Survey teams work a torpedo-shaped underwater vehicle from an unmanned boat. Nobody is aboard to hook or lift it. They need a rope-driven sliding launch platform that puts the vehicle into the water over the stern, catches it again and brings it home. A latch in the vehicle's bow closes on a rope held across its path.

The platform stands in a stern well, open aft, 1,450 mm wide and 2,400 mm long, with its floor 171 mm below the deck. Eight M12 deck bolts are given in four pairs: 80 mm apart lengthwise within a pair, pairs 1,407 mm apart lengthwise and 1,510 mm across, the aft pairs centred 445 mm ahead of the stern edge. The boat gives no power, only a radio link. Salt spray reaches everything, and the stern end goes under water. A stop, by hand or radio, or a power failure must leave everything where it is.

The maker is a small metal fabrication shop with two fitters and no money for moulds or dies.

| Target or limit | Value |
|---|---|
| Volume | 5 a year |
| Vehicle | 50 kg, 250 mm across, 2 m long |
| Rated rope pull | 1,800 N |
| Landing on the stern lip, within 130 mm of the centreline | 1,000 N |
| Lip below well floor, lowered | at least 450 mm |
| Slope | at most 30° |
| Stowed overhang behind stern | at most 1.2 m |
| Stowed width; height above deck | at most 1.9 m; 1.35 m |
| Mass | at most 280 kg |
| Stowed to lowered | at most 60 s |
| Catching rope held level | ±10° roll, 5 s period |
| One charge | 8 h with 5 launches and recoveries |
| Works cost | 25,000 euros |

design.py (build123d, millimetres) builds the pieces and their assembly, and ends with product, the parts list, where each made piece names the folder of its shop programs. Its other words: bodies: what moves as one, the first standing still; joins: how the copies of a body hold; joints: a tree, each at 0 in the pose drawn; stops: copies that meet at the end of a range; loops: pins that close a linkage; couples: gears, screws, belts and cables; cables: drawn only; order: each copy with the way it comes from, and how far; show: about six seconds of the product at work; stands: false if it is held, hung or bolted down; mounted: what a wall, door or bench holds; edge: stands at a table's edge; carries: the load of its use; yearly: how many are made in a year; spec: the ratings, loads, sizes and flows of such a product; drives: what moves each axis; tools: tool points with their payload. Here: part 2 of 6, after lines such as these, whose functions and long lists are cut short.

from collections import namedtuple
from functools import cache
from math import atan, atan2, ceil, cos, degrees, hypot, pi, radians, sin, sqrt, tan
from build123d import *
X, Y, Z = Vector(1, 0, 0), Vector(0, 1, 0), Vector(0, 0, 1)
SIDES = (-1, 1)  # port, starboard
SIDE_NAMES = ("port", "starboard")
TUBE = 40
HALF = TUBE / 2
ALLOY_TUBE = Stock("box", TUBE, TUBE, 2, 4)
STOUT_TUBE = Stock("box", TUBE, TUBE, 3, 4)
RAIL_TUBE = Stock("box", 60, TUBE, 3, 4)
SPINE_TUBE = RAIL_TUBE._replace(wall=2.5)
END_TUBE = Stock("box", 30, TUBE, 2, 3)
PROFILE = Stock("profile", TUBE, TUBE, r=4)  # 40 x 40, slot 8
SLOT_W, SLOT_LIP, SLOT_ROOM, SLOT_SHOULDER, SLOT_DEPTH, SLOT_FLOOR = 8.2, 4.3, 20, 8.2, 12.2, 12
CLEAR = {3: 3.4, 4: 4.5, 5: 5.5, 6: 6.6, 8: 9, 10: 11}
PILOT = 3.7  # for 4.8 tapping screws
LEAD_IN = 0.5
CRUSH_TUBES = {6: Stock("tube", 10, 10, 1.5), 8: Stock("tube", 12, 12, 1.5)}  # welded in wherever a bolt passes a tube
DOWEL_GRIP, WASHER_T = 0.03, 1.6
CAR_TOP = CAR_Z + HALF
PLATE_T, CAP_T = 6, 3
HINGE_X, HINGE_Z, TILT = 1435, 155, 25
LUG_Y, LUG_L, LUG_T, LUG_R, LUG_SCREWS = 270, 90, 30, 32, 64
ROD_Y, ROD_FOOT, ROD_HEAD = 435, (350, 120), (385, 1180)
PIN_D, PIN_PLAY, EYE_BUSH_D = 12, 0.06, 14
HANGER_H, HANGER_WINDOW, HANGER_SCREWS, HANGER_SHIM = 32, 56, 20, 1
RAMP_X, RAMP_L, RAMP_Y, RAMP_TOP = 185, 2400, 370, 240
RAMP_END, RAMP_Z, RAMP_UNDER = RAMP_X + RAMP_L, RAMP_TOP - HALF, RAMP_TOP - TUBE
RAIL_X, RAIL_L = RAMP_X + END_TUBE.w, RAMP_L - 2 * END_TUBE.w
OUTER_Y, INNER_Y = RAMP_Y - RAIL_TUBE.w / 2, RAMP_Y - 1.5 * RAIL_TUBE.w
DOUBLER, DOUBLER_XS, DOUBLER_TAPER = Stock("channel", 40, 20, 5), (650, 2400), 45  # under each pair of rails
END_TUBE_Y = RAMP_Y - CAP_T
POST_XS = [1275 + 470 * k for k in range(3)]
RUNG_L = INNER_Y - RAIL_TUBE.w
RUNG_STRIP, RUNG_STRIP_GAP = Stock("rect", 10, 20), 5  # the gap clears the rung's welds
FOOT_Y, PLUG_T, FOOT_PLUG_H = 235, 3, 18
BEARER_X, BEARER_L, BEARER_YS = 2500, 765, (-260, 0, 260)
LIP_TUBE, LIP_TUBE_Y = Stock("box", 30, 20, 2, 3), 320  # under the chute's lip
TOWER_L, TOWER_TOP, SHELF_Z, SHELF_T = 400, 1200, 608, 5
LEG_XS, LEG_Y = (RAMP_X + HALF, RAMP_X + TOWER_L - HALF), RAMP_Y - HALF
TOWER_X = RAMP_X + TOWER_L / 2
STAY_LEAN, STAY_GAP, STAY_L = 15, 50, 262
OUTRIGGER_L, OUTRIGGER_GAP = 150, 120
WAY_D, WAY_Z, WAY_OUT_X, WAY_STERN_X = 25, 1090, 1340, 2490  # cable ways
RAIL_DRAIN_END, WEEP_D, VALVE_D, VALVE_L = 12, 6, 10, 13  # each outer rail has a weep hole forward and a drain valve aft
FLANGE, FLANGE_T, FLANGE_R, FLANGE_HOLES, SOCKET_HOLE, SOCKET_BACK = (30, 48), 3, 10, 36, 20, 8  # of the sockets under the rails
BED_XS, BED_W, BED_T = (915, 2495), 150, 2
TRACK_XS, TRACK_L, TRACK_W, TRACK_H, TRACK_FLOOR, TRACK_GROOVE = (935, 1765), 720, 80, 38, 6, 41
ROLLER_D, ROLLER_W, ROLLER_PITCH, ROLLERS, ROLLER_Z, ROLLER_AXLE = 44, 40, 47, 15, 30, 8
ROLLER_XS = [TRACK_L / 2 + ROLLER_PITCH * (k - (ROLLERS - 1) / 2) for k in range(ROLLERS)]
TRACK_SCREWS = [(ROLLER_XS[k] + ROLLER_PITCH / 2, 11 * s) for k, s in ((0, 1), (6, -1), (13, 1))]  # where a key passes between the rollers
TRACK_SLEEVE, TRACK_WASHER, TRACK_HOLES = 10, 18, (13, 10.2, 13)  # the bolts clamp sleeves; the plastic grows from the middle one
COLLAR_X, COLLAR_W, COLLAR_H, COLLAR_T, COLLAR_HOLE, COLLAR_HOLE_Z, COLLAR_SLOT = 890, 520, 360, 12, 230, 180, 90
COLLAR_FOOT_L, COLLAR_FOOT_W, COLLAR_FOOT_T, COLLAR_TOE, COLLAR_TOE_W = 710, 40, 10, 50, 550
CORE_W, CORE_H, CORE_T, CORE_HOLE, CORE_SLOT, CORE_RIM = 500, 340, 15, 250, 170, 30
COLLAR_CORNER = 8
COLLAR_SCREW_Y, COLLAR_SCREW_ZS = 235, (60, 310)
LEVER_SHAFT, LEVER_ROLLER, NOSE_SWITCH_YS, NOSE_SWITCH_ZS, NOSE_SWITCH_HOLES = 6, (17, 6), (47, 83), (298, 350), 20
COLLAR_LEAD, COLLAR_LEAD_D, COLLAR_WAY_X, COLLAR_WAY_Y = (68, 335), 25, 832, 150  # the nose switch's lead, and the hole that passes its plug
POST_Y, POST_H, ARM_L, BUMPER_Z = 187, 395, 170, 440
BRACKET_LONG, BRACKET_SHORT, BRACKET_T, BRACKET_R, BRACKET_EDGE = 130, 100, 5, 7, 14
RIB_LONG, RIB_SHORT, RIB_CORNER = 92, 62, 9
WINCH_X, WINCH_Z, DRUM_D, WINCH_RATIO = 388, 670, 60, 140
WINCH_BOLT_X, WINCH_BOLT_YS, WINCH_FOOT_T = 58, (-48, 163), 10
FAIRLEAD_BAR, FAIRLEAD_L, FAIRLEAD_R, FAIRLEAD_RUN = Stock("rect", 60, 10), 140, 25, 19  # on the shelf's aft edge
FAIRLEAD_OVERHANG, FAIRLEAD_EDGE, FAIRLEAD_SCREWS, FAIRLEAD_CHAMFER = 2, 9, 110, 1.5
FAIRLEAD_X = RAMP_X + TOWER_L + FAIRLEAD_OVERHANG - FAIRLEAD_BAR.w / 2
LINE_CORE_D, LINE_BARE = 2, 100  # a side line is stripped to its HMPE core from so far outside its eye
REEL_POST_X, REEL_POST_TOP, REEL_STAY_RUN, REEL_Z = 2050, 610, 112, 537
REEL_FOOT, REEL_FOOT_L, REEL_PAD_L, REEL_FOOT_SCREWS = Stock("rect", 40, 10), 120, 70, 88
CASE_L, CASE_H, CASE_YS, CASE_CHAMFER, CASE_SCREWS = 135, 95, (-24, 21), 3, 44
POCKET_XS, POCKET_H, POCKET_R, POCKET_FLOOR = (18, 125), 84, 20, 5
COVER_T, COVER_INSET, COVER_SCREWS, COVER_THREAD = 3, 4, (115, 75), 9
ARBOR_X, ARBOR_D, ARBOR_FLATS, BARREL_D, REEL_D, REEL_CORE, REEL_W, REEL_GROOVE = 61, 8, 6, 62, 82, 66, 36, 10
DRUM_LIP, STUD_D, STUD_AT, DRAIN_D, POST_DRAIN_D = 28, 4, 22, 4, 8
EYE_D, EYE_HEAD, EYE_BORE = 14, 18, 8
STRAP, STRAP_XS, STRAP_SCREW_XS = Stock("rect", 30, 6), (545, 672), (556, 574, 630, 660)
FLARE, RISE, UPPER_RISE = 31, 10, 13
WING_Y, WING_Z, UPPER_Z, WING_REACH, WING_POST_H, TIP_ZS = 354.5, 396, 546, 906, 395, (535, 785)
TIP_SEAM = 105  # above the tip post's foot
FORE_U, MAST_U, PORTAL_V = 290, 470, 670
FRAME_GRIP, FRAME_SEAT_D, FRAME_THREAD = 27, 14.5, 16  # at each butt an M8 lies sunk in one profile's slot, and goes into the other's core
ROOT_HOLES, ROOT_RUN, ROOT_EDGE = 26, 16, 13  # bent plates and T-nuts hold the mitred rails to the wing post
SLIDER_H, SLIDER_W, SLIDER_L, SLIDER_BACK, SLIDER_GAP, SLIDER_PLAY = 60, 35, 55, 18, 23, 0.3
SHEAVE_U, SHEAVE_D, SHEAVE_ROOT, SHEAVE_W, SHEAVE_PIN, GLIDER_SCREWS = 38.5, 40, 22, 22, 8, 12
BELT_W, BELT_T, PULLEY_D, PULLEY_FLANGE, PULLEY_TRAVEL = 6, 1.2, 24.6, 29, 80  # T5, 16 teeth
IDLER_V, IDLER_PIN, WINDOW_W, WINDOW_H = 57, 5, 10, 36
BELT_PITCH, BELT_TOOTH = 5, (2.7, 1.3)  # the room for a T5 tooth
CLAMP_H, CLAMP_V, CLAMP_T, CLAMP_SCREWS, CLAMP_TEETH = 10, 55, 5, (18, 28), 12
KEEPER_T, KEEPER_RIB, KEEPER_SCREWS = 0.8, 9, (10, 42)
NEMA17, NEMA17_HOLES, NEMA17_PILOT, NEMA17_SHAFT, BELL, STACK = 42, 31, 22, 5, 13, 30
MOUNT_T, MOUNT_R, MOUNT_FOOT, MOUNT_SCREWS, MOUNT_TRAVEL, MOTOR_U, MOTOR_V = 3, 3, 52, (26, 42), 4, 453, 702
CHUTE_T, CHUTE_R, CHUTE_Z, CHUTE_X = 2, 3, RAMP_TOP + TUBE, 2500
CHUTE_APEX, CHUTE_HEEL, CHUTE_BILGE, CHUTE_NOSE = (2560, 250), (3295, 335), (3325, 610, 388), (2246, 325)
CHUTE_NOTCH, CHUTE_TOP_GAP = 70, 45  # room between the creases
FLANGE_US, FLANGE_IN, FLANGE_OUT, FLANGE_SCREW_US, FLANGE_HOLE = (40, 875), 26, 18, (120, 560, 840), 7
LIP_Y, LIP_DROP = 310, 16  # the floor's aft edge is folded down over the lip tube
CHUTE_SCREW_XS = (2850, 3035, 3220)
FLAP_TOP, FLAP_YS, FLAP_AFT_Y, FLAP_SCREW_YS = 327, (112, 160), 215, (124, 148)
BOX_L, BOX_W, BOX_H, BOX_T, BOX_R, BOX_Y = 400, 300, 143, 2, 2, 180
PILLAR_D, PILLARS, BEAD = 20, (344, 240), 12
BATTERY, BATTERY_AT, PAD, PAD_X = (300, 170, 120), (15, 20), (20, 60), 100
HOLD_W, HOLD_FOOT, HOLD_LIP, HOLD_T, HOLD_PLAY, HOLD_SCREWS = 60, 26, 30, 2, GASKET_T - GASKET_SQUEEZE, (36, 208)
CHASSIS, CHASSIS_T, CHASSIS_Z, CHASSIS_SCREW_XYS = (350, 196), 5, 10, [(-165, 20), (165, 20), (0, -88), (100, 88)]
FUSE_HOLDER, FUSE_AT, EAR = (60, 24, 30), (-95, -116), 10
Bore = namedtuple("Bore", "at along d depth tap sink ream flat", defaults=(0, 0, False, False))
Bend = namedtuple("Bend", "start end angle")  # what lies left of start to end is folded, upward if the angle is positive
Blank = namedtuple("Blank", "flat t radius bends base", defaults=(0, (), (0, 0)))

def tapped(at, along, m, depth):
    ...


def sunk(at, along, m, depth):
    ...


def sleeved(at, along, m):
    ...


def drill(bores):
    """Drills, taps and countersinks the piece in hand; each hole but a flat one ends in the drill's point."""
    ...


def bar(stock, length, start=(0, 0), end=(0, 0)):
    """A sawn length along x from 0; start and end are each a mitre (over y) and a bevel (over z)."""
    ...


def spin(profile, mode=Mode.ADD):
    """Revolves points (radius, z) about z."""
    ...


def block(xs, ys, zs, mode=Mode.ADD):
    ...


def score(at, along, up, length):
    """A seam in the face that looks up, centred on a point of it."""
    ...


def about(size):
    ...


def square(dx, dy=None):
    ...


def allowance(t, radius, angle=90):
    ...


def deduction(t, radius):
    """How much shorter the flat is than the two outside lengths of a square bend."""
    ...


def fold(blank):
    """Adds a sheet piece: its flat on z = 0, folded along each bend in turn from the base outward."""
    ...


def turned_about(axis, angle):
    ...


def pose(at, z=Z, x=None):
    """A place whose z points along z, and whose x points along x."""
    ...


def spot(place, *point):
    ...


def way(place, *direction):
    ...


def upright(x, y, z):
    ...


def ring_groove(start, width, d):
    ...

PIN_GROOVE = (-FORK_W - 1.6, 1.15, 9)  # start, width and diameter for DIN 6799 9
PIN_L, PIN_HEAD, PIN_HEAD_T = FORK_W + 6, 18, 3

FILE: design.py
PIN_OUTSIDE = [(PIN_D / 2 - 1, -PIN_L), ((PIN_D - PIN_PLAY) / 2, 1 - PIN_L), ((PIN_D - PIN_PLAY) / 2, 0), (PIN_HEAD / 2, 0), (PIN_HEAD / 2, PIN_HEAD_T)]


def make_rod_pin():
    with BuildPart() as pin:
        spin([(0, -PIN_L), *PIN_OUTSIDE, (0, PIN_HEAD_T)])
        ring_groove(*PIN_GROOVE)
    return pin.part


# ================================================================ ramp
def down_through(x, y, m):
    return sleeved((x, y, HALF), -Z, m)


REEL_SCREW_XS = (REEL_POST_X - HALF - REEL_STAY_RUN, REEL_POST_X - REEL_FOOT_SCREWS / 2, REEL_POST_X + REEL_FOOT_SCREWS / 2)
WING_POST_X = RAMP_END - HALF
WING_BOLT_X = WING_POST_X - HALF - BRACKET_LONG + BRACKET_EDGE
CRADLE_BORES = [down_through(COLLAR_X - RAIL_X, 0, 6), *[down_through(x - RAIL_X, 0, 8) for x in POST_XS]]
INNER_RAIL_BORES = CRADLE_BORES + [down_through(HINGE_X + s * LUG_SCREWS / 2 - RAIL_X, LUG_Y - INNER_Y, 8) for s in SIDES]
RAIL_SOCKETS = {  # x points along the plug's tail
    **{name: pose((WAY_OUT_X, s * LEG_Y, RAMP_UNDER), -Z, -s * Y) for name, s in zip(("switches", "slide"), SIDES)},
    **{f"{side} lift": pose((WAY_STERN_X, s * OUTER_Y, RAMP_UNDER), -Z) for side, s in zip(SIDE_NAMES, SIDES)},
    "collar": pose((COLLAR_WAY_X, -LEG_Y, RAMP_UNDER), -Z, Y)}


def socket_bores(side):
    places = [Pos(-RAIL_X, -side * OUTER_Y, -RAMP_Z) * place for place in RAIL_SOCKETS.values() if side * place.position.Y > 0]
    return [bore for p in places for bore in (Bore(p.position, Z, SOCKET_HOLE, 5), *[tapped(spot(p, 0, d * FLANGE_HOLES / 2, 0), Z, 3, 4) for d in SIDES])]


PORT_RAIL_BORES, STARBOARD_RAIL_BORES = [[
    *CRADLE_BORES, *[down_through(x - RAIL_X, s * (LEG_Y - OUTER_Y), 8) for x in (*REEL_SCREW_XS, WING_BOLT_X)], *socket_bores(s),
    Bore((RAIL_DRAIN_END, 0, -HALF), Z, WEEP_D, 5), Bore((RAIL_L - RAIL_DRAIN_END, 0, -HALF), Z, VALVE_D, 5),
    Bore((LEG_XS[1] - RAIL_X, s * (LEG_Y - OUTER_Y), HALF), -Z, WAY_D, TUBE + 2)] for s in SIDES]  # the cables are drawn straight down the leg and out, then fed aft
TRACK_BOLTS = [(x0 + x, y) for x0 in TRACK_XS for x, y in TRACK_SCREWS]
SPINE_BOLTS = [(COLLAR_X, 0), *TRACK_BOLTS]
SPINE_BORES = [down_through(x - RAIL_X, y, 6) for x, y in SPINE_BOLTS]
POST_OFFSET = RAMP_END - END_TUBE.w / 2 - WING_POST_X
STERN_TUBE_BORES = [down_through(END_TUBE_Y + s * LEG_Y, POST_OFFSET, 8) for s in SIDES]
POST_RUNG_BORES = [down_through(POST_Y - RAIL_TUBE.w / 2, 0, 8)]
FLAP_RUNG_BORES = POST_RUNG_BORES + [sleeved((y - RAIL_TUBE.w / 2, -HALF, 0), Y, 6) for y in FLAP_SCREW_YS]
RAMP_FOOT_BORES = [Bore((FOOT_PLUG_H - PLUG_T + WEEP_D / 2, 0, -HALF), Z, WEEP_D, 4)]  # spray that falls in at the top drains aft over the plug
BEARER_BORES = [Bore((x - BEARER_X, 0, HALF), -Z, PILOT, 5) for x in CHUTE_SCREW_XS]


def seamed_rail(stock, faces=(Z,)):
    bar(stock, RAIL_L)
    for up in faces:
        score(X * RAIL_L / 2 + up * HALF, X, up, RAIL_L)


def make_inner_rail():
    """Turned over, it serves either side."""
    with BuildPart() as rail:
        seamed_rail(RAIL_TUBE, (Z, -Z))
        drill(INNER_RAIL_BORES)
    return rail.part


def make_port_rail():
    with BuildPart() as rail:
        seamed_rail(RAIL_TUBE)
        drill(PORT_RAIL_BORES)
    return rail.part


def make_starboard_rail():
    with BuildPart() as rail:
        seamed_rail(RAIL_TUBE)
        drill(STARBOARD_RAIL_BORES)
    return rail.part


def make_spine():
    with BuildPart() as rail:
        seamed_rail(SPINE_TUBE)
        drill(SPINE_BORES)
    return rail.part


def make_rail_doubler():
    """Its legs are welded to an inner and an outer rail, which makes them one beam 60 deep where the ramp overhangs its hinge. The ends taper, and stay open to drain."""
    with BuildPart() as doubler:
        bar(DOUBLER, DOUBLER_XS[1] - DOUBLER_XS[0], start=(0, -DOUBLER_TAPER), end=(0, DOUBLER_TAPER))
    return doubler.part


def make_small_crush_tube():
    with BuildPart() as tube:
        bar(CRUSH_TUBES[6], TUBE)
    return tube.part


def make_large_crush_tube():
    with BuildPart() as tube:
        bar(CRUSH_TUBES[8], TUBE)
    return tube.part


def make_head_tube():
    with BuildPart() as tube:
        bar(END_TUBE, 2 * END_TUBE_Y)
    return tube.part


def make_stern_tube():
    with BuildPart() as tube:
        bar(END_TUBE, 2 * END_TUBE_Y)
        drill(STERN_TUBE_BORES)
    return tube.part


def flat_end_tube_cap():
    with BuildSketch() as flat:
        RectangleRounded(END_TUBE.w, END_TUBE.h, END_TUBE.r)
    return Blank(flat.sketch, CAP_T)


def make_end_tube_cap():
    with BuildPart() as cap:
        fold(flat_end_tube_cap())
    return cap.part


def make_rung():
    with BuildPart() as tube:
        bar(ALLOY_TUBE, RUNG_L)
    return tube.part


def make_rung_strip():
    """A rubbing strip along the first rung's forward edge."""
    with BuildPart() as strip:
        bar(RUNG_STRIP, RUNG_L - 2 * RUNG_STRIP_GAP)
    return strip.part


def make_post_rung():
    with BuildPart() as tube:
        bar(ALLOY_TUBE, RUNG_L)
        drill(POST_RUNG_BORES)
    return tube.part


def make_flap_rung():
    with BuildPart() as tube:
        bar(ALLOY_TUBE, RUNG_L)
        drill(FLAP_RUNG_BORES)
    return tube.part


def make_ramp_foot():
    with BuildPart() as tube:
        bar(ALLOY_TUBE, RAMP_UNDER - CAR_TOP - PLUG_T)
        drill(RAMP_FOOT_BORES)
    return tube.part


def make_side_bearer():
    with BuildPart() as tube:
        bar(STOUT_TUBE, BEARER_L)
        drill(BEARER_BORES)
    return tube.part


def make_middle_bearer():
    with BuildPart() as tube:
        bar(ALLOY_TUBE, BEARER_L)
    return tube.part


def make_bearer_tie():
    """Shares the keel's landing load out to the side bearers."""
    with BuildPart() as tube:
        bar(ALLOY_TUBE, BEARER_YS[2] - TUBE)
    return tube.part


def make_lip_tube():
    """Lies across the ends of all three bearers and takes the landing; below it they stay open to drain."""
    with BuildPart() as tube:
        bar(LIP_TUBE, 2 * LIP_TUBE_Y)
    return tube.part


# ================================================================ tower
TOWER_SPAN, UPPER_LEG_L = 2 * LEG_Y - TUBE, TOWER_TOP - HALF - SHELF_Z
CABLE_LEG_BORES = [Bore((WAY_Z - SHELF_Z, 0, -HALF), Z, WAY_D, 5)]
BOX_BOLT_YS = [s * BOX_Y + d * PILLARS[1] / 2 for s in SIDES for d in SIDES]
FORE_BEAM_BORES, AFT_BEAM_BORES = [[down_through(TOWER_SPAN / 2 + y, x - TOWER_X - s * PILLARS[0] / 2, 6) for y in BOX_BOLT_YS] for s, x in zip(SIDES, LEG_XS)]
AFT_BEAM_BORES += [down_through(TOWER_SPAN / 2, LEG_XS[1] - x, 6) for x in STRAP_SCREW_XS[:2]]
OUTRIGGER_BORES = [sleeved((ROD_Y - RAMP_Y + d * HANGER_SCREWS / 2, -HALF, 0), Y, 8) for d in SIDES]
WINCH_BOLT_XYS = [(WINCH_X + s * WINCH_BOLT_X, y) for s in SIDES for y in WINCH_BOLT_YS]
FAIRLEAD_BOLT_XYS = [(FAIRLEAD_X - FAIRLEAD_BAR.w / 2 + FAIRLEAD_EDGE, s * FAIRLEAD_SCREWS / 2) for s in SIDES]
FAIRLEAD_BORES = [sunk((FAIRLEAD_L / 2 + y, FAIRLEAD_X - x, FAIRLEAD_BAR.h / 2), -Z, 6, FAIRLEAD_BAR.h + 2) for x, y in FAIRLEAD_BOLT_XYS]


def make_lower_leg():
    with BuildPart() as tube:
        bar(ALLOY_TUBE, SHELF_Z - SHELF_T - RAMP_TOP)
    return tube.part


def make_shelf_side():
    with BuildPart() as tube:
        bar(ALLOY_TUBE, TOWER_L - 2 * TUBE)
    return tube.part


def make_shelf_beam():
    with BuildPart() as tube:
        bar(ALLOY_TUBE, TOWER_SPAN)
    return tube.part


def flat_shelf():
    with BuildSketch() as flat:
        RectangleRounded(TOWER_L, 2 * RAMP_Y, ALLOY_TUBE.r)
        with Locations(*[(x - TOWER_X, y) for x, y in WINCH_BOLT_XYS]):
            Circle(CLEAR[8] / 2, mode=Mode.SUBTRACT)
        with Locations(*[(x - TOWER_X, y) for x, y in FAIRLEAD_BOLT_XYS]):
            Circle(CLEAR[6] / 2, mode=Mode.SUBTRACT)
        with Locations(*square(TOWER_L - TUBE, 2 * LEG_Y)):
            RectangleRounded(TUBE - 10, TUBE - 10, 5, mode=Mode.SUBTRACT)  # the cables pass down the aft legs
    return Blank(flat.sketch, SHELF_T)


def make_shelf():
    with BuildPart() as plate:
        fold(flat_shelf())
    return plate.part


def make_fairlead():
    """A polished hawse, as for any fibre winch rope. The loaded rope, its splice and both legs bend down to the vehicle's nose over the round edge,
    which is as gentle as a sheave of 8 rope diameters and lets them leave at up to 49 degrees; with the nose home they leave at 31."""
    w, h = FAIRLEAD_BAR.w / 2, FAIRLEAD_BAR.h / 2
    drop = FAIRLEAD_R - sqrt(FAIRLEAD_R ** 2 - FAIRLEAD_RUN ** 2)
    with BuildPart() as fairlead:
        with BuildSketch(Plane.YZ):
            with BuildLine():
                crown = TangentArc((FAIRLEAD_RUN - w, h), (-w, h - drop), tangent=(-1, 0))
                Polyline(crown @ 1, (-w, -h), (w, -h), (w, h - FAIRLEAD_CHAMFER), (w - FAIRLEAD_CHAMFER, h), crown @ 0)
            make_face()
        extrude(amount=FAIRLEAD_L, dir=X)
        drill(FAIRLEAD_BORES)
    return fairlead.part


def make_upper_leg():
    with BuildPart() as tube:
        bar(ALLOY_TUBE, UPPER_LEG_L, end=(0, 45))
    return tube.part


def make_cable_leg():
    with BuildPart() as tube:
        bar(ALLOY_TUBE, UPPER_LEG_L, end=(0, 45))
        drill(CABLE_LEG_BORES)
    return tube.part


def make_top_side():
    with BuildPart() as tube:
        bar(ALLOY_TUBE, TOWER_L - TUBE, start=(0, -45), end=(0, 45))
    return tube.part


def make_fore_beam():
    with BuildPart() as tube:
        bar(ALLOY_TUBE, TOWER_SPAN)
        drill(FORE_BEAM_BORES)
    return tube.part


def make_aft_beam():
    with BuildPart() as tube:
        bar(ALLOY_TUBE, TOWER_SPAN)
        drill(AFT_BEAM_BORES)
    return tube.part


STAY_FACE = Vector(sin(radians(STAY_LEAN)), cos(radians(STAY_LEAN)), 0)


def make_tower_stay():
    with BuildPart() as tube:
        bar(ALLOY_TUBE, STAY_L, start=(STAY_LEAN, 0))
        split(bisect_by=Plane(STAY_FACE * STAY_GAP, z_dir=STAY_FACE), keep=Keep.BOTTOM)
    return tube.part


def make_outrigger():
    with BuildPart() as tube:
        bar(ALLOY_TUBE, OUTRIGGER_L)
        drill(OUTRIGGER_BORES)
    return tube.part


def make_outrigger_tie():
    with BuildPart() as tube:
        bar(ALLOY_TUBE, OUTRIGGER_GAP)
    return tube.part


STRAP_BORES = [Bore((x - STRAP_XS[0], 0, STRAP.h / 2), -Z, CLEAR[6], STRAP.h + 2) for x in STRAP_SCREW_XS]


def make_camera_strap():
    with BuildPart() as strap:
        bar(STRAP, STRAP_XS[1] - STRAP_XS[0])
        drill(STRAP_BORES)
    return strap.part


# ================================================================ cradle
def flat_track_bed():
    with BuildSketch() as flat:
        RectangleRounded(BED_XS[1] - BED_XS[0], BED_W, 3)
        with Locations(*[(x - sum(BED_XS) / 2, y) for x, y in TRACK_BOLTS]):
            Circle(CLEAR[6] / 2, mode=Mode.SUBTRACT)
    return Blank(flat.sketch, BED_T, base=(0, BED_W / 4))


def make_track_bed():
    with BuildPart() as plate:
        fold(flat_track_bed())
    return plate.part


TRACK_BORES = [*[Bore((x, y, TRACK_FLOOR), -Z, d, TRACK_FLOOR + 2) for (x, y), d in zip(TRACK_SCREWS, TRACK_HOLES)],
               *[Bore((x, -TRACK_W / 2, ROLLER_Z), Y, ROLLER_AXLE - 0.1, TRACK_W + 2) for x in ROLLER_XS]]


def make_roller_track():
    with BuildPart() as track:
        block((0, TRACK_L), about(TRACK_W), (0, TRACK_H))
        block((0, TRACK_L), about(TRACK_GROOVE), (TRACK_FLOOR, TRACK_H), Mode.SUBTRACT)
        drill(TRACK_BORES)
    return track.part


ROLLER_BORE = ROLLER_AXLE + 0.2


def make_roller():
    with BuildPart() as roller:
        Sphere(ROLLER_D / 2)
        Box(2 * ROLLER_D, 2 * ROLLER_D, ROLLER_W, mode=Mode.INTERSECT)
        Cylinder(ROLLER_BORE / 2, ROLLER_D, mode=Mode.SUBTRACT)
    return roller.part


CORE_SCREW_XYS = [(s * COLLAR_SCREW_Y, z) for s in SIDES for z in COLLAR_SCREW_ZS]
NOSE_SWITCH_SCREW_XYS = [(sum(NOSE_SWITCH_YS) / 2 + d * NOSE_SWITCH_HOLES / 2, NOSE_SWITCH_ZS[0] + 10) for d in SIDES]
COLLAR_SCREW_XYS = CORE_SCREW_XYS + NOSE_SWITCH_SCREW_XYS
BACK_PLATE_BORES, NOSE_PLATE_BORES = [[Bore((x, y, COLLAR_T), -Z, d, COLLAR_T + 1) for x, y in COLLAR_SCREW_XYS] for d in (CLEAR[5], PILOT)]
BACK_PLATE_BORES += [Bore((*COLLAR_LEAD, COLLAR_T), -Z, COLLAR_LEAD_D, COLLAR_T + 1)]


def outline_collar_plate():
    """The vehicle's nose seats in the round opening; the slot above is open, so that the rope sinks through it on its way from the fairlead to the nose."""
    with BuildSketch() as outline:
        Rectangle(COLLAR_W, COLLAR_H, align=(Align.CENTER, Align.MIN))
        fillet(outline.vertices().group_by(Axis.Y)[-1], COLLAR_CORNER)
        with Locations((0, COLLAR_HOLE_Z)):
            Circle(COLLAR_HOLE / 2, mode=Mode.SUBTRACT)
            Rectangle(COLLAR_SLOT, COLLAR_H, align=(Align.CENTER, Align.MIN), mode=Mode.SUBTRACT)
    return outline.sketch


def make_collar_back_plate():
    with BuildPart() as plate:
        extrude(outline_collar_plate(), COLLAR_T, dir=Z)
        drill(BACK_PLATE_BORES)
    return plate.part


def make_collar_nose_plate():
    with BuildPart() as plate:
        extrude(outline_collar_plate(), COLLAR_T, dir=Z)
        drill(NOSE_PLATE_BORES)
    return plate.part


COLLAR_FOOT_BORES = [tapped((0, 0, 0), Z, 6, COLLAR_FOOT_T + 3),
                     *[sunk((0, s * y, COLLAR_FOOT_T), -Z, 6, COLLAR_FOOT_T + 2) for s in SIDES for y in (INNER_Y, OUTER_Y)]]


def flat_collar_foot():
    """The toe lies forward, where the winch's pull would tip the collar."""
    with BuildSketch() as flat:
        Rectangle(COLLAR_FOOT_W, COLLAR_FOOT_L)
        Rectangle(COLLAR_TOE, COLLAR_TOE_W, align=(Align.MAX, Align.CENTER))
        fillet(flat.vertices(), 3)
    return Blank(flat.sketch, COLLAR_FOOT_T)


def make_collar_foot():
    with BuildPart() as foot:
        fold(flat_collar_foot())
        drill(COLLAR_FOOT_BORES)
    return foot.part


CORE_BORES = [Bore((x, y, CORE_T), -Z, CLEAR[5], CORE_T + 2) for x, y in CORE_SCREW_XYS]


def flat_collar_core():
    """Carries both plastic plates; the spine's screw ends in the gap below."""
    with BuildSketch() as flat:
        Rectangle(CORE_W, CORE_H, align=(Align.CENTER, Align.MIN))
        Rectangle(CORE_RIM, CORE_RIM / 2, mode=Mode.SUBTRACT)
        with Locations((0, COLLAR_HOLE_Z)):
            Circle(CORE_HOLE / 2, mode=Mode.SUBTRACT)
            Rectangle(CORE_SLOT, CORE_H, align=(Align.CENTER, Align.MIN), mode=Mode.SUBTRACT)
        fillet(flat.vertices().filter_by_position(Axis.Y, 1, CORE_H), 3)
        with Locations(*[(s * (CORE_W + CORE_HOLE) / 4, CORE_H / 2) for s in SIDES]):
            RectangleRounded((CORE_W - CORE_HOLE) / 2 - 2 * CORE_RIM, CORE_H - 2 * CORE_RIM, CORE_RIM / 2, mode=Mode.SUBTRACT)
    return Blank(flat.sketch, CORE_T, base=(0, CORE_RIM))


def make_collar_core():
    with BuildPart() as core:
        fold(flat_collar_core())
        drill(CORE_BORES)
    return core.part


POST_BORES = [tapped((0, 0, 0), X, 8, 24)]


def make_guide_post():
    with BuildPart() as post:
        bar(PROFILE, POST_H)
        drill(POST_BORES)
    return post.part


def make_guide_arm():
    with BuildPart() as arm:
        bar(PROFILE, ARM_L)
    return arm.part


def flat_post_bracket():
    """The outside corner is the origin; the long leg lies along -y, the short one stands up."""
    less = deduction(BRACKET_T, BRACKET_R)
    with BuildSketch() as flat:
        with Locations((0, -BRACKET_LONG)):
            RectangleRounded(TUBE, BRACKET_LONG + BRACKET_SHORT - less, 3, align=(Align.CENTER, Align.MIN))
        with Locations((0, BRACKET_EDGE - BRACKET_LONG), (0, BRACKET_SHORT - less - BRACKET_EDGE)):
            Circle(CLEAR[8] / 2, mode=Mode.SUBTRACT)
    return Blank(flat.sketch, BRACKET_T, BRACKET_R, [Bend((-HALF, -less / 2), (HALF, -less / 2), 90)], (0, -BRACKET_LONG / 2))


def make_post_bracket():
    with BuildPart() as bracket:
        fold(flat_post_bracket())
    return bracket.part


def flat_bracket_rib():
    with BuildSketch() as flat:
        Polygon((RIB_CORNER, 0), (RIB_LONG, 0), (RIB_LONG, 3), (3, RIB_SHORT), (0, RIB_SHORT), (0, RIB_CORNER), align=None)
    return Blank(flat.sketch, BRACKET_T, base=(RIB_SHORT / 3, RIB_SHORT / 3))


def make_bracket_rib():
    with BuildPart() as rib:
        fold(flat_bracket_rib())
    return rib.part


# ================================================================ rope tensioners
REEL_FOOT_TOP = RAMP_TOP + REEL_FOOT.h
PORT_POST_BORES, STARBOARD_POST_BORES = [[  # the screws' heads pass the forward wall
    *[Bore((REEL_Z - REEL_FOOT_TOP + d * CASE_SCREWS / 2, 0, -e * HALF), e * Z, size, 4) for d in SIDES for e, size in zip(SIDES, (12, CLEAR[6]))],
    Bore((REEL_Z - REEL_FOOT_TOP - 8, -s * HALF, 0), s * Y, 8, 4),
    Bore((POST_DRAIN_D, 0, -HALF), Z, POST_DRAIN_D, 4)] for s in SIDES]  # spray that falls in at the top drains at the foot
REEL_FOOT_BORES = [tapped((REEL_FOOT_L / 2 + d * REEL_FOOT_SCREWS / 2, 0, -REEL_FOOT.h / 2), Z, 8, REEL_FOOT.h + 3) for d in SIDES]
REEL_PAD_BORES = [tapped((REEL_PAD_L / 2, 0, -REEL_FOOT.h / 2), Z, 8, REEL_FOOT.h + 3)]


def make_starboard_tensioner_post():
    with BuildPart() as tube:
        bar(STOUT_TUBE, REEL_POST_TOP - REEL_FOOT_TOP)
        drill(STARBOARD_POST_BORES)
    return tube.part


def make_port_tensioner_post():
    with BuildPart() as tube:
        add(mirror(make_starboard_tensioner_post(), Plane.XZ, mode=Mode.PRIVATE))
    return tube.part


def make_tensioner_stay():
    with BuildPart() as tube:
        bar(STOUT_TUBE, REEL_STAY_RUN * sqrt(2), start=(0, -45), end=(0, 45))
    return tube.part


def make_tensioner_foot():
    with BuildPart() as foot:
        bar(REEL_FOOT, REEL_FOOT_L)
        drill(REEL_FOOT_BORES)
    return foot.part


def make_tensioner_pad():
    with BuildPart() as pad:
        bar(REEL_FOOT, REEL_PAD_L)
        drill(REEL_PAD_BORES)
    return pad.part


COVER_SCREW_XYS = [(CASE_L / 2 + x, y) for x, y in square(*COVER_SCREWS)]
CASE_END_BORES = [*[tapped((0, d * CASE_SCREWS / 2, 0), X, 6, 12) for d in SIDES], Bore((CASE_L, 0, 0), -X, EYE_D, CASE_L - POCKET_XS[1] + 3, ream=True)]
DRAIN_XYS = [(POCKET_XS[1] - POCKET_R, d * (POCKET_H / 2 - 3)) for d in SIDES]  # one of the two lies low, on either side
CASE_FACE_BORES = [*[tapped((x, y, CASE_YS[1]), -Z, 4, COVER_THREAD) for x, y in COVER_SCREW_XYS], Bore((ARBOR_X, 0, CASE_YS[0]), Z, ARBOR_D, POCKET_FLOOR + 2),
                   *[Bore((x, y, CASE_YS[0]), Z, DRAIN_D, POCKET_FLOOR + 1) for x, y in DRAIN_XYS]]


def outline_case_pocket():
    with BuildSketch() as pocket:
        with Locations((sum(POCKET_XS) / 2, 0)):
            RectangleRounded(POCKET_XS[1] - POCKET_XS[0], POCKET_H, POCKET_R)
    return pocket.sketch


def make_tensioner_case():
    with BuildPart() as case:
        block((0, CASE_L), about(CASE_H), CASE_YS)
        chamfer(case.edges().filter_by(Axis.Z, reverse=True), CASE_CHAMFER)
        extrude(Pos(0, 0, CASE_YS[0] + POCKET_FLOOR) * outline_case_pocket(), CASE_H, dir=Z, mode=Mode.SUBTRACT)
        drill(CASE_END_BORES + CASE_FACE_BORES)
    return case.part


def flat_tensioner_cover():
    """The hole with two flats holds the spring's arbor."""
    with BuildSketch(mode=Mode.PRIVATE) as key:
        Circle(ARBOR_D / 2 + 0.1)
        Rectangle(ARBOR_FLATS + 0.2, 2 * ARBOR_D, mode=Mode.INTERSECT)
    with BuildSketch() as flat:
        with Locations((CASE_L / 2, 0)):
            RectangleRounded(CASE_L - 2 * COVER_INSET, CASE_H - 2 * COVER_INSET, 4)
        with Locations(*COVER_SCREW_XYS):
            Circle(CLEAR[4] / 2, mode=Mode.SUBTRACT)
        with Locations((ARBOR_X, 0)):
            add(key.sketch, mode=Mode.SUBTRACT)
    return Blank(flat.sketch, COVER_T, base=(CASE_L / 2, CASE_H / 4))


def make_tensioner_cover():
    with BuildPart() as cover:
        fold(flat_tensioner_cover())
    return cover.part


REEL_BIGHT = 3.5  # the flange that the line is sewn through stands back, to leave room for the bight
REEL_ROOM, REEL_LAYER = about(REEL_GROOVE), REEL_GROOVE / LINE_CORE_D
REEL_OUTSIDE = [(REEL_CORE / 2, -REEL_W / 2), (REEL_CORE / 2, REEL_BIGHT - REEL_W / 2), (REEL_D / 2, REEL_BIGHT - REEL_W / 2), (REEL_D / 2, REEL_ROOM[0]),
                (REEL_CORE / 2, REEL_ROOM[0]), (REEL_CORE / 2, REEL_ROOM[1]), (REEL_D / 2, REEL_ROOM[1]), (REEL_D / 2, REEL_W / 2)]
REEL_INSIDE = [(BARREL_D / 2 + LEAD_IN, REEL_W / 2), (BARREL_D / 2 - 0.04, REEL_W / 2 - 1.5), (BARREL_D / 2 - 0.04, 2 - REEL_W / 2), (DRUM_LIP / 2, 2 - REEL_W / 2), (DRUM_LIP / 2, -REEL_W / 2)]
REEL_BORES = [*[Bore((0, d * STUD_AT, -REEL_W / 2), Z, STUD_D + 0.2, 3) for d in SIDES],  # the barrel's studs drive it
              *[Bore((REEL_CORE / 2 + LINE_CORE_D, d * (LINE_CORE_D + 1), REEL_BIGHT - REEL_W / 2), Z, LINE_CORE_D + 0.5, REEL_W / 2 - REEL_BIGHT) for d in SIDES]]  # for the line's end


def make_line_drum():
    """The groove is narrow and in line with the eye, so that the line levels itself: 13 turns make 2.6 layers, and there is room for 4."""
    with BuildPart() as drum:
        spin(REEL_OUTSIDE + REEL_INSIDE)
        drill(REEL_BORES)
    return drum.part


EYE_GROOVE = (POCKET_XS[1] - CASE_L - 1.6, 1.35, 12)  # start, width and diameter for DIN 6799 12
EYE_L, EYE_HEAD_T, EYE_FLARES = 15, 5, (1.5, 2)
EYE_OUTSIDE = [(EYE_D / 2 - LEAD_IN, -EYE_L), (EYE_D / 2 + 0.04, 1 - EYE_L), (EYE_D / 2 + 0.04, 0), (EYE_HEAD / 2, 0), (EYE_HEAD / 2, EYE_HEAD_T)]


def make_line_eye():
    with BuildPart() as eye:
        inner, outer = EYE_FLARES
        spin([*EYE_OUTSIDE, (EYE_BORE / 2 + outer, EYE_HEAD_T), (EYE_BORE / 2, EYE_HEAD_T - outer), (EYE_BORE / 2, inner - EYE_L), (EYE_BORE / 2 + inner, -EYE_L)])
        with Locations((0, 0, EYE_GROOVE[0])):
            add(make_sleeve(EYE_HEAD, EYE_GROOVE[2], 0, EYE_GROOVE[1]), mode=Mode.SUBTRACT)
    return eye.part


# ================================================================ wings
def wing(side, z=WING_Z, rise=RISE):
    """A rail's own axes where it leaves the wing post: x along it, z square to it and upward."""
    return Pos(RAMP_END, side * WING_Y, z) * Rot(0, 0, side * FLARE) * Rot(0, -rise, 0)


def root_cut(side, rise):
    return (side * degrees(atan(tan(radians(FLARE)) / cos(radians(rise)))), rise)


def upper_rail_at(u):
    """How far along the upper rail the plane u of the lower one is met."""
    return (u - (UPPER_Z - WING_Z) * sin(radians(RISE))) / cos(radians(UPPER_RISE - RISE))


UPPER_AFT_START = upper_rail_at(MAST_U + HALF)
PORTAL_POST_L, PORTAL_HEAD_L, MAST_L = PORTAL_V - HALF - TUBE, MAST_U - FORE_U, PORTAL_V - HALF
LOWER_RAIL_L, UPPER_RAIL_L = WING_REACH / cos(radians(RISE)), upper_rail_at(FORE_U - HALF)
TIP_RAIL_L = WING_REACH / cos(radians(UPPER_RISE)) - UPPER_AFT_START


def wing_members(side):
    """Where the lower rail, portal post, mast, portal head and tip post stand."""
    lower = wing(side)
    return (lower, lower * upright(FORE_U, 0, HALF), lower * upright(MAST_U, 0, HALF), lower * Pos(FORE_U - HALF, 0, PORTAL_V - HALF),
            wing(side, 0, 0) * upright(WING_REACH + HALF, 0, TIP_ZS[0]))


def wing_butts(side):
    """For each of these members, the butts on it; z points out of the profile that ends there."""
    lower, upper = wing(side), wing(side, UPPER_Z, UPPER_RISE)
    return ([lower * pose((u, 0, HALF), -Z) for u in (FORE_U, MAST_U)],
            [upper * pose((UPPER_RAIL_L, 0, 0), X)],
            [upper * pose((UPPER_AFT_START, 0, 0), -X), lower * pose((MAST_U - HALF, 0, PORTAL_V - HALF), X)],
            [lower * Pos(FORE_U, 0, PORTAL_V - TUBE)],
            [lower * pose((LOWER_RAIL_L, 0, 0), X), upper * pose((UPPER_AFT_START + TIP_RAIL_L, 0, 0), X)])


def seats(member, butts):
    """For each butt a hole through the member, and a flat seat for the screw's head in the slot's floor."""
    mouth = TUBE + 4
    places = [member.inverse() * butt for butt in butts]
    return [bore for p in places for bore in (Bore(spot(p, 0, 0, mouth), way(p, 0, 0, -1), FRAME_SEAT_D, mouth - FRAME_GRIP, flat=True),
                                              Bore(spot(p, 0, 0, FRAME_GRIP), way(p, 0, 0, -1), CLEAR[8], FRAME_GRIP + 3))]


def core_thread(x, along):
    """Begins clear of a slanted end."""
    return tapped(X * x - along, along, 8, FRAME_THREAD + 1)


LOWER_RAIL_BORES, PORTAL_POST_BORES, MAST_BORES, PORTAL_HEAD_BORES, TIP_POST_BORES = map(seats, wing_members(1), wing_butts(1))
LOWER_RAIL_BORES += [core_thread(LOWER_RAIL_L, -X)]
UPPER_RAIL_BORES, TIP_RAIL_BORES = [core_thread(UPPER_RAIL_L, -X)], [core_thread(0, X), core_thread(TIP_RAIL_L, -X)]
PORTAL_POST_BORES += [core_thread(0, X), core_thread(PORTAL_POST_L, -X)]
PORTAL_HEAD_BORES += [core_thread(PORTAL_HEAD_L, -X)]
MAST_BORES += [core_thread(0, X), Bore((IDLER_V - HALF, 0, SLOT_DEPTH - HALF), Z, IDLER_PIN - DOWEL_GRIP, TUBE - 2 * SLOT_DEPTH + 2, ream=True)]


def make_wing_post():
    with BuildPart() as post:
        bar(PROFILE, WING_POST_H)
        drill(POST_BORES)
    return post.part


def make_port_lower_rail():
    # it runs on under the mast in one length, so that no joint takes a knock on the wing's tip
    with BuildPart() as rail:
        bar(PROFILE, LOWER_RAIL_L, start=root_cut(-1, RISE), end=(0, RISE))
        drill(LOWER_RAIL_BORES)
    return rail.part


def make_starboard_lower_rail():
    with BuildPart() as rail:
        add(mirror(make_port_lower_rail(), Plane.XZ, mode=Mode.PRIVATE))
    return rail.part


def make_port_upper_rail():
    with BuildPart() as rail:
        bar(PROFILE, UPPER_RAIL_L, start=root_cut(-1, UPPER_RISE), end=(0, UPPER_RISE - RISE))
        drill(UPPER_RAIL_BORES)
    return rail.part


def make_starboard_upper_rail():
    with BuildPart() as rail:
        add(mirror(make_port_upper_rail(), Plane.XZ, mode=Mode.PRIVATE))
    return rail.part


def make_tip_rail():
    with BuildPart() as rail:
        bar(PROFILE, TIP_RAIL_L, start=(0, UPPER_RISE - RISE), end=(0, UPPER_RISE))
        drill(TIP_RAIL_BORES)
    return rail.part


def make_tip_post():
    with BuildPart() as post:
        bar(PROFILE, TIP_ZS[1] - TIP_ZS[0])
        for up in (Y, Z, -Y, -Z):
            score(X * TIP_SEAM + up * HALF, X.cross(up), up, TUBE)
        drill(TIP_POST_BORES)
    return post.part


def make_portal_post():
    with BuildPart() as post:
        bar(PROFILE, PORTAL_POST_L)
        drill(PORTAL_POST_BORES)
    return post.part


def make_portal_head():
    with BuildPart() as head:
        bar(PROFILE, PORTAL_HEAD_L)
        drill(PORTAL_HEAD_BORES)
    return head.part


def outline_idler_window():
    with BuildSketch() as window:
        with Locations((IDLER_V - HALF, 0)):
            SlotOverall(WINDOW_H + 4, WINDOW_W)
    return window.sketch


def make_lift_mast():
    """The slider runs in its forward slot, the belt in both side slots, round an idler in the window at its foot."""
    with BuildPart() as mast:
        bar(PROFILE, MAST_L)
        extrude(Plane.XZ * outline_idler_window(), TUBE, both=True, mode=Mode.SUBTRACT)
        drill(MAST_BORES)
    return mast.part


ROOT_Y = LEG_Y - HALF
ROOT_X = RAMP_END - (WING_Y - HALF / cos(radians(FLARE)) - ROOT_Y) / tan(radians(FLARE))  # where the inboard faces of post and rail meet
ROOT_POST_XYS = [(WING_POST_X - ROOT_X, d * ROOT_HOLES / 2) for d in SIDES]

def flat_root_plate():
    """The wide leg lies on the wing post; the narrow one folds outboard with the rail."""
    setback, width = BRACKET_R * tan(radians(FLARE / 2)), allowance(BRACKET_T, BRACKET_R, FLARE)
    hole = ROOT_RUN + (RAMP_END - ROOT_X) * cos(radians(FLARE)) + (WING_Y - ROOT_Y) * sin(radians(FLARE)) + width - 2 * setback
    half, line = ROOT_HOLES / 2 + ROOT_EDGE - 2, width / 2 - setback
    edge = [(WING_POST_X - HALF + PROFILE.r - ROOT_X, half), (width + BRACKET_T, half), (hole + ROOT_EDGE, ROOT_EDGE)]
    with BuildSketch() as flat:
        Polygon(*[(x, -y) for x, y in edge], *edge[::-1], align=None)
        fillet(flat.vertices(), 4)
        with Locations(*ROOT_POST_XYS, (hole, 0)):
            Circle(CLEAR[8] / 2, mode=Mode.SUBTRACT)
    return Blank(flat.sketch, BRACKET_T, BRACKET_R, [Bend((line, half), (line, -half), -FLARE)], (-HALF, 0))


def make_root_plate():
    with BuildPart() as plate:
        fold(flat_root_plate())
    return plate.part


# ================================================================ corner lifts
SLIDER_BORES = [*[sunk((SLIDER_BACK, d * GLIDER_SCREWS / 2, SLIDER_W / 2), -X, 4, SLIDER_BACK + 2) for d in SIDES],
                Bore((SHEAVE_U, SLIDER_H / 2, SLIDER_W / 2), -Y, SHEAVE_PIN - DOWEL_GRIP, SLIDER_H + 2, ream=True),
                *[tapped((x, CLAMP_V - SLIDER_H / 2, z), along, 4, 11) for x in CLAMP_SCREWS for z, along in ((0, Z), (SLIDER_W, -Z))]]


def make_slider():
    """x points away from the mast. The fork closes round the sheave to 0.5 mm, so that the line cannot leave the groove."""
    with BuildPart() as slider:
        block((0, SLIDER_L), about(SLIDER_H), (0, SLIDER_W))
        block((SLIDER_BACK, SLIDER_L), about(SLIDER_GAP), (0, SLIDER_W), Mode.SUBTRACT)
        drill(SLIDER_BORES)
    return slider.part


SHEAVE_BORE, SHEAVE_GROOVE_R, SHEAVE_HUB, SHEAVE_HUB_W = SHEAVE_PIN + 0.2, 2, 16, SLIDER_GAP - 0.4
SHEAVE_OUTSIDE = [(SHEAVE_HUB / 2, SHEAVE_HUB_W / 2), (SHEAVE_HUB / 2, SHEAVE_W / 2), (SHEAVE_D / 2, SHEAVE_W / 2)]
SHEAVE_APEX = SHEAVE_ROOT / 2 - SHEAVE_GROOVE_R * (sqrt(2) - 1)  # where the groove's flanks would meet


def make_sheave():
    """The 90 degree groove takes the line at up to 38 degrees from its plane; over the lift's travel it comes at -11 to 29."""
    with BuildPart() as sheave:
        spin([(SHEAVE_BORE / 2, SHEAVE_HUB_W / 2), *SHEAVE_OUTSIDE, *[(r, -z) for r, z in SHEAVE_OUTSIDE[::-1]], (SHEAVE_BORE / 2, -SHEAVE_HUB_W / 2)])
        with BuildSketch(Plane.XZ) as groove:
            Polygon((SHEAVE_APEX, 0), (SHEAVE_APEX + SHEAVE_W, -SHEAVE_W), (SHEAVE_APEX + SHEAVE_W, SHEAVE_W), align=None)
            fillet(groove.vertices().sort_by(Axis.X)[0], SHEAVE_GROOVE_R)
        revolve(axis=Axis.Z, mode=Mode.SUBTRACT)
    return sheave.part


CLAMP_SCREW_XS = [-HALF - SLIDER_PLAY - x for x in CLAMP_SCREWS]
CLAMP_FACE, CLAMP_FLOOR, CLAMP_EDGE, CLAMP_L = HALF + 0.5, 9, BELT_W / 2 + 0.1, CLAMP_TEETH * BELT_PITCH
KEEPER_SCREW_XYS = [(CLAMP_FACE + KEEPER_RIB / 2, z) for z in KEEPER_SCREWS]


def make_belt_clamp():
    """About the mast's axis: an arm from the slider, and a head in the side slot whose toothed slit takes both ends of the belt.
    They are pressed in sideways while the clamp is still above the mast; then it slides down the slot."""
    face, belt, neck, lip, arm = CLAMP_FACE, PULLEY_D / 2, 3.6, HALF - SLOT_LIP - 0.4, CLAMP_SCREW_XS[1] - 6
    with BuildPart() as clamp:
        with BuildSketch(Plane.XY.offset(-CLAMP_H / 2)):
            Polygon((arm, SLIDER_W / 2), (-HALF - 1, SLIDER_W / 2), (-HALF - 1, face), (0, face), (0, face + CLAMP_T), (arm, face + CLAMP_T), align=None)
        extrude(amount=CLAMP_H)
        with BuildSketch(Plane.XY.offset(-CLAMP_H / 2)):
            Polygon((-neck, face), (-neck, lip), (-6.5, lip), (-6.5, CLAMP_FLOOR), (CLAMP_EDGE, CLAMP_FLOOR), (CLAMP_EDGE, belt), (-CLAMP_EDGE, belt), (-CLAMP_EDGE, belt + BELT_T),
                    (CLAMP_EDGE, belt + BELT_T), (CLAMP_EDGE, face + KEEPER_RIB), (-KEEPER_RIB, face + KEEPER_RIB), (-KEEPER_RIB, face), align=None)
        extrude(amount=CLAMP_L)
        with Locations(*[(-CLAMP_EDGE, belt, (k + 0.5) * BELT_PITCH - CLAMP_H / 2) for k in range(CLAMP_TEETH)]):
            Box(2 * BELT_W, BELT_TOOTH[1], BELT_TOOTH[0], align=(Align.MIN, Align.MAX, Align.CENTER), mode=Mode.SUBTRACT)
        drill([*[Bore((x, face + CLAMP_T, 0), -Y, CLEAR[4], 10) for x in CLAMP_SCREW_XS], *[Bore((CLAMP_EDGE, y, z), -X, 2.3, 14) for y, z in KEEPER_SCREW_XYS]])
    return clamp.part


def flat_belt_keeper():
    """Goes in through the slot's mouth beside the clamp, and shuts the slit."""
    with BuildSketch() as flat:
        with Locations((CLAMP_FLOOR, -CLAMP_H / 2)):
            RectangleRounded(CLAMP_FACE + KEEPER_RIB - CLAMP_FLOOR, CLAMP_L, 1, align=Align.MIN)
        with Locations(*KEEPER_SCREW_XYS):
            Circle(CLEAR[3] / 2, mode=Mode.SUBTRACT)
    return Blank(flat.sketch, KEEPER_T, base=(HALF, CLAMP_L / 2))


def make_belt_keeper():
    with BuildPart() as keeper:
        fold(flat_belt_keeper())
    return keeper.part


MOTOR_RISE = MOTOR_V - PORTAL_V


def flat_motor_mount():
    """The foot lies along -y; the motor's face bears on the upright's inside, at y = 0, and slides up it to tighten the belt."""
    less = deduction(MOUNT_T, MOUNT_R)
    axis = MOUNT_T + MOTOR_RISE - less
    with BuildSketch() as flat:
        with Locations((0, -MOUNT_FOOT)):
            RectangleRounded(NEMA17, MOUNT_FOOT + axis + (NEMA17 + MOUNT_TRAVEL) / 2 + 1, 3, align=(Align.CENTER, Align.MIN))
        with Locations(*[(0, -y) for y in MOUNT_SCREWS]):
            Circle(CLEAR[4] / 2, mode=Mode.SUBTRACT)
        with Locations((0, axis)):
            SlotCenterToCenter(MOUNT_TRAVEL, NEMA17_PILOT + 0.5, rotation=90, mode=Mode.SUBTRACT)
            with Locations(*square(NEMA17_HOLES)):
                SlotCenterToCenter(MOUNT_TRAVEL, CLEAR[3], rotation=90, mode=Mode.SUBTRACT)
    return Blank(flat.sketch, MOUNT_T, MOUNT_R, [Bend((-NEMA17 / 2, MOUNT_T - less / 2), (NEMA17 / 2, MOUNT_T - less / 2), 90)], (NEMA17 / 3, -MOUNT_FOOT / 2))


def make_motor_mount():
    with BuildPart() as mount:
        fold(flat_motor_mount())
    return mount.part


# ================================================================ chute
@cache
def chute_half():
    """The starboard half laid flat, from the floor outward: its fore and aft edges, its creases, the flange's holes, and how each facet was laid."""
    under = -HALF - CHUTE_T
    rail = lambda u, w: spot(wing(1), u, w, under) - Z * CHUTE_Z
    apex, heel, bilge = Vector(CHUTE_APEX), Vector(CHUTE_HEEL), Vector(CHUTE_BILGE) - Z * CHUTE_Z
    shoulder, tip = rail(FLANGE_US[0], -FLANGE_IN), rail(FLANGE_US[1], -FLANGE_IN)
    cheek = (tip - apex).cross(shoulder - apex).normalized()
    top = tip + cheek.cross(shoulder - tip).normalized() * CHUTE_TOP_GAP
    nose = Vector(CHUTE_NOSE[0], 0, CHUTE_NOSE[1] - CHUTE_Z)
    nose += Y * ((apex - nose).dot(cheek) / cheek.Y)
    creases = [*[(apex + (end - apex).normalized() * CHUTE_NOTCH, end) for end in (heel, bilge, top)], (shoulder, tip)]
    normals = [Z, (heel - apex).cross(bilge - apex).normalized(), (bilge - apex).cross(top - apex).normalized(), cheek, way(wing(1), 0, 0, 1)]
    lay, lays, fore, aft, bends = Location(), [], [], [], []
    for (a, b), before, after, folded in zip(creases, normals, normals[1:], (True, False, True, True)):  # the chine is a butt weld
        angle = degrees(atan2(before.cross(after).dot((b - a).normalized()), before.dot(after)))
        setback = (CHUTE_R * folded + CHUTE_T * (angle > 0)) * tan(radians(abs(angle) / 2))
        start, end, width = spot(lay, a), spot(lay, b), allowance(CHUTE_T, CHUTE_R, angle) * folded
        out = Z.cross((end - start).normalized())
        fore += [start - out * setback, start + out * (width - setback)]
        aft += [end - out * setback, end + out * (width - setback)]
        bends.append(Bend(start + out * (width / 2 - setback), end + out * (width / 2 - setback), angle))
        lays.append(lay)
        lay = Pos(out * (width - 2 * setback)) * lay * turned_about(Axis(a, b - a), -angle)
    fore.insert(6, spot(lays[3], nose))
    flange = [spot(lay, rail(u, FLANGE_OUT)) for u in FLANGE_US]
    return fore + flange, aft, bends, [spot(lay, rail(u, 0)) for u in FLANGE_SCREW_US], lays


def handed(bends, side, s):
    return [Bend(*[side(point, s) for point in (bend.start, bend.end)[::s]], bend.angle) for bend in bends]


def flat_chute_floor():
    """The floor, its lip and both bilges; the flowing side is creased."""
    fore, aft, bends, _, _ = chute_half()
    root, width = CHUTE_HEEL[0], allowance(CHUTE_T, CHUTE_R)
    lip = [Vector(root, LIP_Y), Vector(root + width + LIP_DROP - CHUTE_R - CHUTE_T, LIP_Y)]
    outline, side = [Vector(CHUTE_X, FLAP_AFT_Y), *fore[:3], *aft[2::-1], *lip], lambda point, s: (point.X - CHUTE_X, s * point.Y)
    lip_bend = Bend(*[side(Vector(root + width / 2, LIP_Y), s) for s in SIDES[::-1]], -90)
    with BuildSketch() as flat:
        Polygon(*[side(p, -1) for p in outline], *[side(p, 1) for p in outline[::-1]], align=None)
        with Locations(*[(x - CHUTE_X, s * BEARER_YS[2]) for x in CHUTE_SCREW_XS for s in SIDES]):
            Circle(CLEAR[5] / 2, mode=Mode.SUBTRACT)
    return Blank(flat.sketch, CHUTE_T, CHUTE_R, [*[bend for s in SIDES for bend in handed(bends[:1], side, s)], lip_bend], (BEARER_L / 2, 0))


def make_chute_floor():
    with BuildPart() as floor:
        fold(flat_chute_floor())
    return floor.part


def flat_cheek(s):
    """From the chine, whose fore end is the origin, up to a flange under the wing."""
    fore, aft, bends, holes, _ = chute_half()
    side = lambda point, s: (point.X - fore[3].X, s * (point.Y - fore[3].Y))
    with BuildSketch() as flat:
        Polygon(*[side(p, s) for p in [*fore[3:], *aft[:2:-1]][::-s]], align=None)
        with Locations(*[side(p, s) for p in holes]):
            Circle(FLANGE_HOLE / 2, mode=Mode.SUBTRACT)
    return Blank(flat.sketch, CHUTE_T, CHUTE_R, handed(bends[2:], side, s), side((fore[3] + aft[3] + aft[4]) / 3, s))


def cheek_place(s):
    fore, *_, lays = chute_half()
    place = Pos(0, 0, CHUTE_Z) * lays[2].inverse() * Pos(fore[3])
    return pose(*[(v.X, s * v.Y, v.Z) for v in (place.position, way(place, 0, 0, 1), way(place, 1, 0, 0))])


def make_starboard_cheek():
    with BuildPart() as cheek:
        fold(flat_cheek(1))
    return cheek.part


def make_port_cheek():
    with BuildPart() as cheek:
        add(mirror(make_starboard_cheek(), Plane.XZ, mode=Mode.PRIVATE))
    return cheek.part


FLAP_X = POST_XS[2] + HALF
FLAP_SLOPE = degrees(atan((FLAP_TOP - CHUTE_Z - CHUTE_T) / (CHUTE_X - FLAP_X)))


def flat_flap(side):
    """The leg is the base: x across the ramp, y upward from the rung's middle; the guide face folds aft to the chute's edge."""
    angle = 90 + FLAP_SLOPE
    setback, width = (CHUTE_R + CHUTE_T) * tan(radians(angle / 2)), allowance(CHUTE_T, CHUTE_R, angle)
    knee = FLAP_TOP - RAMP_Z - setback
    end = knee + width + (CHUTE_X - FLAP_X) / cos(radians(FLAP_SLOPE)) - setback
    inner, outer = FLAP_YS
    with BuildSketch() as flat:
        Polygon(*[(side * x, y) for x, y in [(inner, -15), (outer, -15), (outer, knee + width), (FLAP_AFT_Y, end), (inner, end)][::side]], align=None)
        with Locations(*[(side * x, 0) for x in FLAP_SCREW_YS]):
            Circle(CLEAR[6] / 2, mode=Mode.SUBTRACT)
    return Blank(flat.sketch, CHUTE_T, CHUTE_R, [Bend(*[(x, knee + width / 2) for x in sorted((side * inner, side * outer))], angle)], (side * sum(FLAP_YS) / 2, knee / 2))


def make_starboard_flap():
    with BuildPart() as flap:
        fold(flat_flap(1))
    return flap.part


def make_port_flap():
    with BuildPart() as flap:
        add(mirror(make_starboard_flap(), Plane.YZ, mode=Mode.PRIVATE))
    return flap.part


# ================================================================ energy module
STANDOFF_D, WELD_BUSH_D, WELD_BUSH_FOOT, WELD_BUSH_THREAD = 4.2, 8, 14, 6.5
HOLD_SCREW_XYS = [(BATTERY_AT[0] + x, BATTERY_AT[1] + y) for x, y in square(*HOLD_SCREWS)]
FUSE_SCREW_XYS = [(FUSE_AT[0] + d * (FUSE_HOLDER[0] + EAR) / 2, FUSE_AT[1]) for d in SIDES]
WELD_BUSH_XYS = [CHASSIS_SCREW_XYS, HOLD_SCREW_XYS + FUSE_SCREW_XYS]
